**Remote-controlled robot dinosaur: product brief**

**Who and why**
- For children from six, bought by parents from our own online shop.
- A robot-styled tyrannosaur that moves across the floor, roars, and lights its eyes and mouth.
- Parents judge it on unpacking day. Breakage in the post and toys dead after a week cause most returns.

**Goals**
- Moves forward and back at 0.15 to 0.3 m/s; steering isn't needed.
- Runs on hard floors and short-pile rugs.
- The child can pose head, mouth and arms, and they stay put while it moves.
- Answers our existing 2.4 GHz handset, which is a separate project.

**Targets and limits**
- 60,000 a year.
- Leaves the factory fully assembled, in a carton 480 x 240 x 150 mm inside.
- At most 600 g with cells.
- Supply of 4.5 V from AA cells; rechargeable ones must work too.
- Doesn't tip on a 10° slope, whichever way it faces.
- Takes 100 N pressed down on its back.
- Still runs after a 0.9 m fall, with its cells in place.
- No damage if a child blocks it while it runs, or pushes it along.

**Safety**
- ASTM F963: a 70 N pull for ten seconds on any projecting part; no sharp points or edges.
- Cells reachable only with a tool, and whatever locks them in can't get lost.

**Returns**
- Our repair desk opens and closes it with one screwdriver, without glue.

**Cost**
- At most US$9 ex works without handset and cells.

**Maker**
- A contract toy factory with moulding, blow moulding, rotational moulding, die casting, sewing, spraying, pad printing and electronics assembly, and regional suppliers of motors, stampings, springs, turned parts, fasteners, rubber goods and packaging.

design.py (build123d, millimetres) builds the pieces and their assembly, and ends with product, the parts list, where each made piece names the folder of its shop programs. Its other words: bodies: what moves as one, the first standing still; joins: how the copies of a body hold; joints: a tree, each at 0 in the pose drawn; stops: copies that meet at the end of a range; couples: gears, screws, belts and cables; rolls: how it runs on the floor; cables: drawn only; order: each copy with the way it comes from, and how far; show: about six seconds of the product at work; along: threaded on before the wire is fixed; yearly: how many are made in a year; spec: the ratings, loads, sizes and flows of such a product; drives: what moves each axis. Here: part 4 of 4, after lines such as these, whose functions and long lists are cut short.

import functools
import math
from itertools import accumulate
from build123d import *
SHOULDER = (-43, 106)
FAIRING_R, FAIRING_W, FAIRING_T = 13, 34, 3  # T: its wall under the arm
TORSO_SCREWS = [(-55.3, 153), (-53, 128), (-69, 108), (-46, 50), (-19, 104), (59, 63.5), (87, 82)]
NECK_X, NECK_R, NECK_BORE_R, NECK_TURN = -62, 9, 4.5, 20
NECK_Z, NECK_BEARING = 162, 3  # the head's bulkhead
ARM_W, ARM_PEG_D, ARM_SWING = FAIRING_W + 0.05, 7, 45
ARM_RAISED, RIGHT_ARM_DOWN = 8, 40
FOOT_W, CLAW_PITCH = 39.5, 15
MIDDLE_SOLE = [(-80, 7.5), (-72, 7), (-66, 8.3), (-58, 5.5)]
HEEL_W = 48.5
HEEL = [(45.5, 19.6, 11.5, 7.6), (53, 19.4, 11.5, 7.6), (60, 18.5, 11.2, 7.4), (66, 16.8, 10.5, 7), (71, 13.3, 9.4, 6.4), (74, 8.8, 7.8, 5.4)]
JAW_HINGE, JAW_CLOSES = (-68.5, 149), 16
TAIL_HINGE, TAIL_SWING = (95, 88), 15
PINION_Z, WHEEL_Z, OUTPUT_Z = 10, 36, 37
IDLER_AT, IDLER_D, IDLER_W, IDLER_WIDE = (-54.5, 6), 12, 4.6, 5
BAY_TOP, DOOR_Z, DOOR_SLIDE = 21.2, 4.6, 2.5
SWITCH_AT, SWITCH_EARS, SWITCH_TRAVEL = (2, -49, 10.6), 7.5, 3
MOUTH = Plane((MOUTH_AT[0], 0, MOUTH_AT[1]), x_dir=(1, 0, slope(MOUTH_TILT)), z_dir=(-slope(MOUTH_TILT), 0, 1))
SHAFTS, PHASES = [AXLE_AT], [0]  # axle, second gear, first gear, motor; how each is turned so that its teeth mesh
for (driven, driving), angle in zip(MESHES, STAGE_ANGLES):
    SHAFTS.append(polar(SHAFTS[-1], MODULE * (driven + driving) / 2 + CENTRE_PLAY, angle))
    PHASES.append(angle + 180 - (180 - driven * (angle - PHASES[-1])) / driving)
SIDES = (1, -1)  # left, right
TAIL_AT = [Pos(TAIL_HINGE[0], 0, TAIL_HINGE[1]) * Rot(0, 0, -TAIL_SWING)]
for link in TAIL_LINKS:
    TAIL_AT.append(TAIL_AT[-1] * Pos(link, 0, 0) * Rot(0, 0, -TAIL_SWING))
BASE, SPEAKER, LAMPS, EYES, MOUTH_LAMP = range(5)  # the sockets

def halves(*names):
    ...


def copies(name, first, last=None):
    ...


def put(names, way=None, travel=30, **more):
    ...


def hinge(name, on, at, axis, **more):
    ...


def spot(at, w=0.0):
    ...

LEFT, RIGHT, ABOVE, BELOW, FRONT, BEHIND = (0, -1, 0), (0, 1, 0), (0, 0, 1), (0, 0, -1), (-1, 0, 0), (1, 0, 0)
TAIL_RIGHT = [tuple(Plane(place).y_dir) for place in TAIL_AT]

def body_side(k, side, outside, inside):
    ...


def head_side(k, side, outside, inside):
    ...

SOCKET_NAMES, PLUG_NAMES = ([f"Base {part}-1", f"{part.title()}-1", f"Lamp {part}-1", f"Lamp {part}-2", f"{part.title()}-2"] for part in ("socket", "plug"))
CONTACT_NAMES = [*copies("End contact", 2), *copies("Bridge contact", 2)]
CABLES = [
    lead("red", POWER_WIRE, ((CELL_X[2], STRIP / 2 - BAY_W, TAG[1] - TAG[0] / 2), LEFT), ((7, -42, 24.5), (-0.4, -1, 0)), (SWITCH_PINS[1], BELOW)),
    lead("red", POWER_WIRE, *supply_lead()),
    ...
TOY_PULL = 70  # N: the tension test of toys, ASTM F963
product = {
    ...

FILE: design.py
    "bodies": {
        "frame": ["Chassis-1"],
        # the output gear is loose on the axle and drives it through the clutch, which slips under overload
        "drive axle": ["Drive axle-1", "Output gear-1", "Clutch disc-1", "Clutch spring-1", "Spring collar-1", "Axle clip-1", *copies("Wheel", 2), *copies("Tyre", 2)],
        "second gear": ["Compound gear-2"],
        "first gear": ["Compound gear-1"],
        "motor": ["Motor shaft-1", "Pinion-1"],
        "idlers": ["Idler axle-1", *copies("Idler", 2)],
        "switch": ["Switch lever-1"],
        "left arm": ["Arm left-1", "Arm friction ring-1", "Arm retainer-1", "Arm screw-1"],
        "right arm": ["Arm right-1", "Arm friction ring-2", "Arm retainer-2", "Arm screw-2"],
        "neck": [*(f"{name}-1" for name in halves("Head", "Crown")), *copies("Eye", 2), "Eye board-1", *copies("Eye lamp", 2), *SOCKET_NAMES[EYES:], *PLUG_NAMES[EYES:], "Upper teeth-1", "Throat-1",
                 *copies("Head screw", 3), *copies("Crown screw", 4), *copies("Throat screw", 2), *copies("Eye board screw", 2)],
        "jaw": ["Jaw left-1", "Jaw right-1", "Lower teeth-1", "Mouth lining-1", "Tongue-1", "Lamp-1", "Jaw screw-1", *copies("Tongue screw", 2),
                *copies("Jaw friction ring", 2), "Jaw cap left-1", "Jaw cap right-1", *copies("Jaw cap screw", 2)],
        "tail root": ["Tail root left-1", "Tail root right-1", "Tail screw-1"],
        "tail middle": ["Tail middle left-1", "Tail middle right-1", *copies("Tail screw", 2, 3)],
        "tail tip": ["Tail knuckle-1", "Tail tip-1"],
    },
    "joins": [
        ["Pinion-1", "Motor shaft-1", "press"], ["Clutch disc-1", "Drive axle-1", "press"], ["Axle clip-1", "Drive axle-1", "snap"], ["Motor capacitor-1", "Motor-1", "solder"],
        *([f"Wheel-{k}", "Drive axle-1", "press"] for k in (1, 2)), *([f"Tyre-{k}", f"Wheel-{k}", "press"] for k in (1, 2)), *([f"Idler-{k}", "Idler axle-1", "press"] for k in (1, 2)),
        ["Tail tip-1", "Tail knuckle-1", "overmould"], ["Lamp-1", "Mouth lining-1", "glue"], ["Door screw washer-1", "Door screw-1", "press"],
        *([name, "Main board-1", "solder"] for name in SOCKET_NAMES[:EYES]), *([name, "Eye board-1", "solder"] for name in (*SOCKET_NAMES[EYES:], *copies("Eye lamp", 2))),
        *([name, "Chassis-1", "snap"] for name in CONTACT_NAMES),  # their barbs dig into the sides of the slots
        *([plug, socket, "press"] for plug, socket in zip(PLUG_NAMES, SOCKET_NAMES)),  # a friction latch, which pulls apart by hand
    ],
    "joints": [
        *(hinge(name, "frame", spot(at), LEFT) for name, at in zip(("drive axle", "second gear", "first gear", "motor", "idlers"), (*SHAFTS, IDLER_AT))),
        {"name": "switch", "type": "slide", "on": "frame", "moves": "switch", "at": list(SWITCH_AT), "axis": [1, 0, 0], "range": [0, SWITCH_TRAVEL]},
        *(hinge(f"{side} arm", "frame", spot(SHOULDER, w), RIGHT, range=[-ARM_SWING - raised, ARM_SWING - raised], holds_by=[f"Arm friction ring-{k}", f"Torso {side}-1"])
          for k, side, w, raised in ((1, "left", FAIRING_W, ARM_RAISED), (2, "right", -FAIRING_W, ARM_RAISED - RIGHT_ARM_DOWN))),
        hinge("neck", "frame", (NECK_X, 0, NECK_Z), ABOVE, range=[-NECK_TURN, NECK_TURN], holds_by=["Neck friction ring-1", "Head left-1"]),
        hinge("jaw", "neck", spot(JAW_HINGE), RIGHT, range=[0, JAW_CLOSES], holds_by=["Jaw friction ring-1", "Head left-1"]),
        *(hinge(name, on, place.position, ABOVE, range=[0, 2 * TAIL_SWING]) for name, on, place in zip(("tail root", "tail middle", "tail tip"), ("frame", "tail root", "tail middle"), TAIL_AT)),
    ],
    "stops": [
        *({"joint": f"{side} arm", "at": way * ARM_SWING - raised, "between": [f"Arm {side}-1", f"Torso {side}-1"]} for side, raised in (("left", ARM_RAISED), ("right", ARM_RAISED - RIGHT_ARM_DOWN)) for way in SIDES),
        *({"joint": "neck", "at": way * NECK_TURN, "between": [f"Head {side}-1", f"Torso {side}-1"]} for side, way in (("left", -1), ("right", 1))),
        *({"joint": "jaw", "at": at, "between": ["Jaw left-1", "Head left-1"]} for at in (0, JAW_CLOSES)),
        *({"joint": joint, "at": at, "between": [name.format(side) for name in pair]} for side, at in (("left", 0), ("right", 2 * TAIL_SWING)) for joint, *pair in
          (("tail root", "Tail root {}-1", "Torso {}-1"), ("tail middle", "Tail middle {}-1", "Tail root {}-1"), ("tail tip", "Tail knuckle-1", "Tail middle {}-1"))),
    ],
    "couples": [
        {"follows": "second gear", "drive": "drive axle", "ratio": -OUTPUT_Z / PINION_Z, "between": ["Compound gear-2", "Output gear-1"]},
        {"follows": "first gear", "drive": "second gear", "ratio": -WHEEL_Z / PINION_Z, "between": ["Compound gear-1", "Compound gear-2"]},
        {"follows": "motor", "drive": "first gear", "ratio": -WHEEL_Z / PINION_Z, "between": ["Pinion-1", "Compound gear-1"]},
    ],
    # At 4.5 V, 6,500 rpm through 48 to 1 gives 135 rpm and 0.21 m/s, either way; at 3.6 V about 105 rpm. The clutch slips at 0.055 N m. Axles and gear pins run greased.
    "drives": [{"joint": "drive axle", "by": ["Motor-1", "Motor shaft-1"], "rated": 0.017, "peak": 0.055, "speed": 810, "brake": False}],
    "rolls": {"along": [-1, 0, 0], "wheels": [["drive axle", "Tyre-1"], ["drive axle", "Tyre-2"], ["idlers", "Idler-1"], ["idlers", "Idler-2"]], "driven_by": "drive axle"},
    "cables": CABLES,
    "order": [
        {"group": "motor side", "steps": [put("Gearbox right-1"), put(["Motor-1", "Motor shaft-1"], RIGHT), put("Pinion-1", LEFT), put("Motor capacitor-1", RIGHT)]},
        {"group": "axle", "steps": [put("Drive axle-1"), *(put(f"{name}-1", RIGHT, 55) for name in ("Clutch disc", "Output gear", "Clutch spring", "Spring collar")), put("Axle clip-1", FRONT, 10)]},
        *({"group": f"wheel {k}", "steps": [put(f"Wheel-{k}"), put(f"Tyre-{k}", way, 15)]} for k, way in ((1, LEFT), (2, RIGHT))),
        {"group": "gearbox", "steps": [put("Gearbox left-1"), put("@axle", RIGHT, 60), put("Compound gear-2", path=[[0, 0, 1.2], [0, 60, 0]]), put(copies("Gear pin", 2), RIGHT), put("Compound gear-1", RIGHT, 60),
                                       put("@motor side", RIGHT, 60), put(copies("Gearbox screw", 3), LEFT, 40), put("@wheel 1", LEFT, 15), put("@wheel 2", RIGHT, 15)]},
        {"group": "idlers", "steps": [put("Idler axle-1"), put("Idler-1", LEFT, 15), put("Idler-2", RIGHT, 15)]},
        {"group": "base", "steps": [put("Chassis-1"), put(CONTACT_NAMES, BELOW), put(["Switch-1", "Switch lever-1"], ABOVE), put(copies("Switch screw", 2), ABOVE),
                                    put("@gearbox", ABOVE, 50), put(copies("Lug screw", 4), ABOVE, 50), put("@idlers", ABOVE), put("Chassis nose-1", ABOVE), put(copies("Nose screw", 2), BELOW)]},
        {"group": "tail tip", "steps": [put("Tail knuckle-1"), put("Tail tip-1", in_place="poured")]},  # in its mould
        {"group": "tail root", "steps": [put("Tail root left-1"), put("Tail root right-1", TAIL_RIGHT[0]), put("Tail screw-1", TAIL_RIGHT[0])]},
        {"group": "tail", "steps": [put("Tail middle left-1"), put("@tail root", TAIL_RIGHT[0], 40), put("@tail tip", TAIL_RIGHT[2]), put("Tail middle right-1", TAIL_RIGHT[1]), put(copies("Tail screw", 2, 3), TAIL_RIGHT[1])]},
        {"group": "right side", "steps": [*body_side(2, "right", RIGHT, LEFT), put([f"Speaker {part}-1" for part in ("basket", "cone", "gasket", "terminals")], LEFT),
                                          put("Speaker clamp-1", LEFT), put(copies("Speaker screw", 2), LEFT)]},
        {"group": "board", "steps": [put("Main board-1"), put(SOCKET_NAMES[:EYES], RIGHT)]},
        {"group": "eye board", "steps": [put("Eye board-1"), put(SOCKET_NAMES[EYES:], RIGHT), put("Eye lamp-1", LEFT, 5), put("Eye lamp-2", RIGHT, 5)]},
        {"group": "lining", "steps": [put("Mouth lining-1"), put("Lamp-1", -MOUTH.z_dir)]},
        {"group": "mouth", "steps": [put("Lower teeth-1"), put("@lining", MOUTH.z_dir), put("Tongue-1", MOUTH.z_dir), put(copies("Tongue screw", 2), -MOUTH.z_dir)]},
        {"group": "jaw", "steps": [put("Jaw left-1"), put("@mouth", RIGHT), put("Jaw right-1", RIGHT, 40), put("Jaw screw-1", RIGHT)]},
        {"group": "palate", "steps": [put("Upper teeth-1"), put("Throat-1", BELOW), put(copies("Throat screw", 2), ABOVE)]},
        {"group": "head left", "steps": [*head_side(1, "left", LEFT, RIGHT), put("@eye board", RIGHT, 40), put(copies("Eye board screw", 2), RIGHT), put(["@palate", "@jaw"], RIGHT, 60), put(PLUG_NAMES[MOUTH_LAMP], RIGHT)]},
        {"group": "head right", "steps": head_side(2, "right", RIGHT, LEFT)},
        # the base is screwed to the left side, and all plugs go in while the right side is off
        *body_side(1, "left", LEFT, RIGHT), put("@board", RIGHT), put(copies("Board screw", 2), RIGHT), put("@base", BELOW, 50), put(copies("Chassis screw", 2), BELOW),
        put("@tail", TAIL_RIGHT[0], 120), put("Back plate-1", RIGHT, 40), put(PLUG_NAMES[:EYES], RIGHT),
        put("@right side", RIGHT, 70), put(copies("Torso screw", len(TORSO_SCREWS)), RIGHT, 40), put(copies("Chassis screw", 3, 4), BELOW),
        # the free end of the lamps' lead stands out of the neck, and is plugged into the open head
        put("Neck friction ring-1", ABOVE, 10), put("@head left", path=[[0, -7, 0], [0, 0, 70]]), put(PLUG_NAMES[EYES], RIGHT, 10), put("@head right", RIGHT, 40), put(copies("Head screw", 3), RIGHT),
        *(put(name, way, 15) for k, side, way in ((1, "left", LEFT), (2, "right", RIGHT)) for name in (f"Jaw friction ring-{k}", f"Jaw cap {side}-1", f"Jaw cap screw-{k}")),
        put(["Toes left-1", "Toes right-1"], path=[[-4, 0, 3], [-40, 0, 0]]), put(copies("Toe screw", 4), BELOW),
        put(["Heel left-1", "Heel right-1"], BEHIND), put(copies("Heel screw", 4), BELOW),
        # screw and washer are put on the door beforehand, and hang in it as it slides
        put(copies("Cell", 3), BELOW), put("Door screw washer-1", BELOW), put("Battery door-1", path=[[0, -DOOR_SLIDE, 0], [0, 0, -15]]), put("Door screw-1", BELOW),
    ],
    "show": [
        {"move": {"switch": SWITCH_TRAVEL}, "light": True, "seconds": 0.4},
        {"move": {"drive axle": 1080}, "seconds": 1.5, "steady": True},
        {"move": {"drive axle": 360}, "seconds": 1, "steady": True},
        {"move": {"neck": 18, "jaw": JAW_CLOSES, "left arm": -40, "right arm": 50}, "seconds": 1.1},
        {"move": {"tail root": 2 * TAIL_SWING, "tail middle": 2 * TAIL_SWING, "tail tip": 2 * TAIL_SWING}, "seconds": 0.8},
        {"move": {"neck": -18, "jaw": 0, "left arm": 20, "right arm": 0, "tail root": TAIL_SWING, "tail middle": TAIL_SWING, "tail tip": TAIL_SWING}, "seconds": 1.2},
    ],
    "spec": {"grams": 500, "size": [None, None, 210], "volts": 4.5,
             "loads": [{"on": "Tail tip-1", "newtons": TOY_PULL, "way": list(TAIL_AT[2].x_axis.direction)},
                       {"on": "Toes left-1", "newtons": TOY_PULL, "way": [0, 0, 1], "at": [MIDDLE_SOLE[1][0], -FOOT_W, MIDDLE_SOLE[1][1]]},
                       {"on": "Heel left-1", "newtons": TOY_PULL, "way": [0, 0, 1], "at": [HEEL[-2][0], -HEEL_W, HEEL[-2][1]]}]},
}
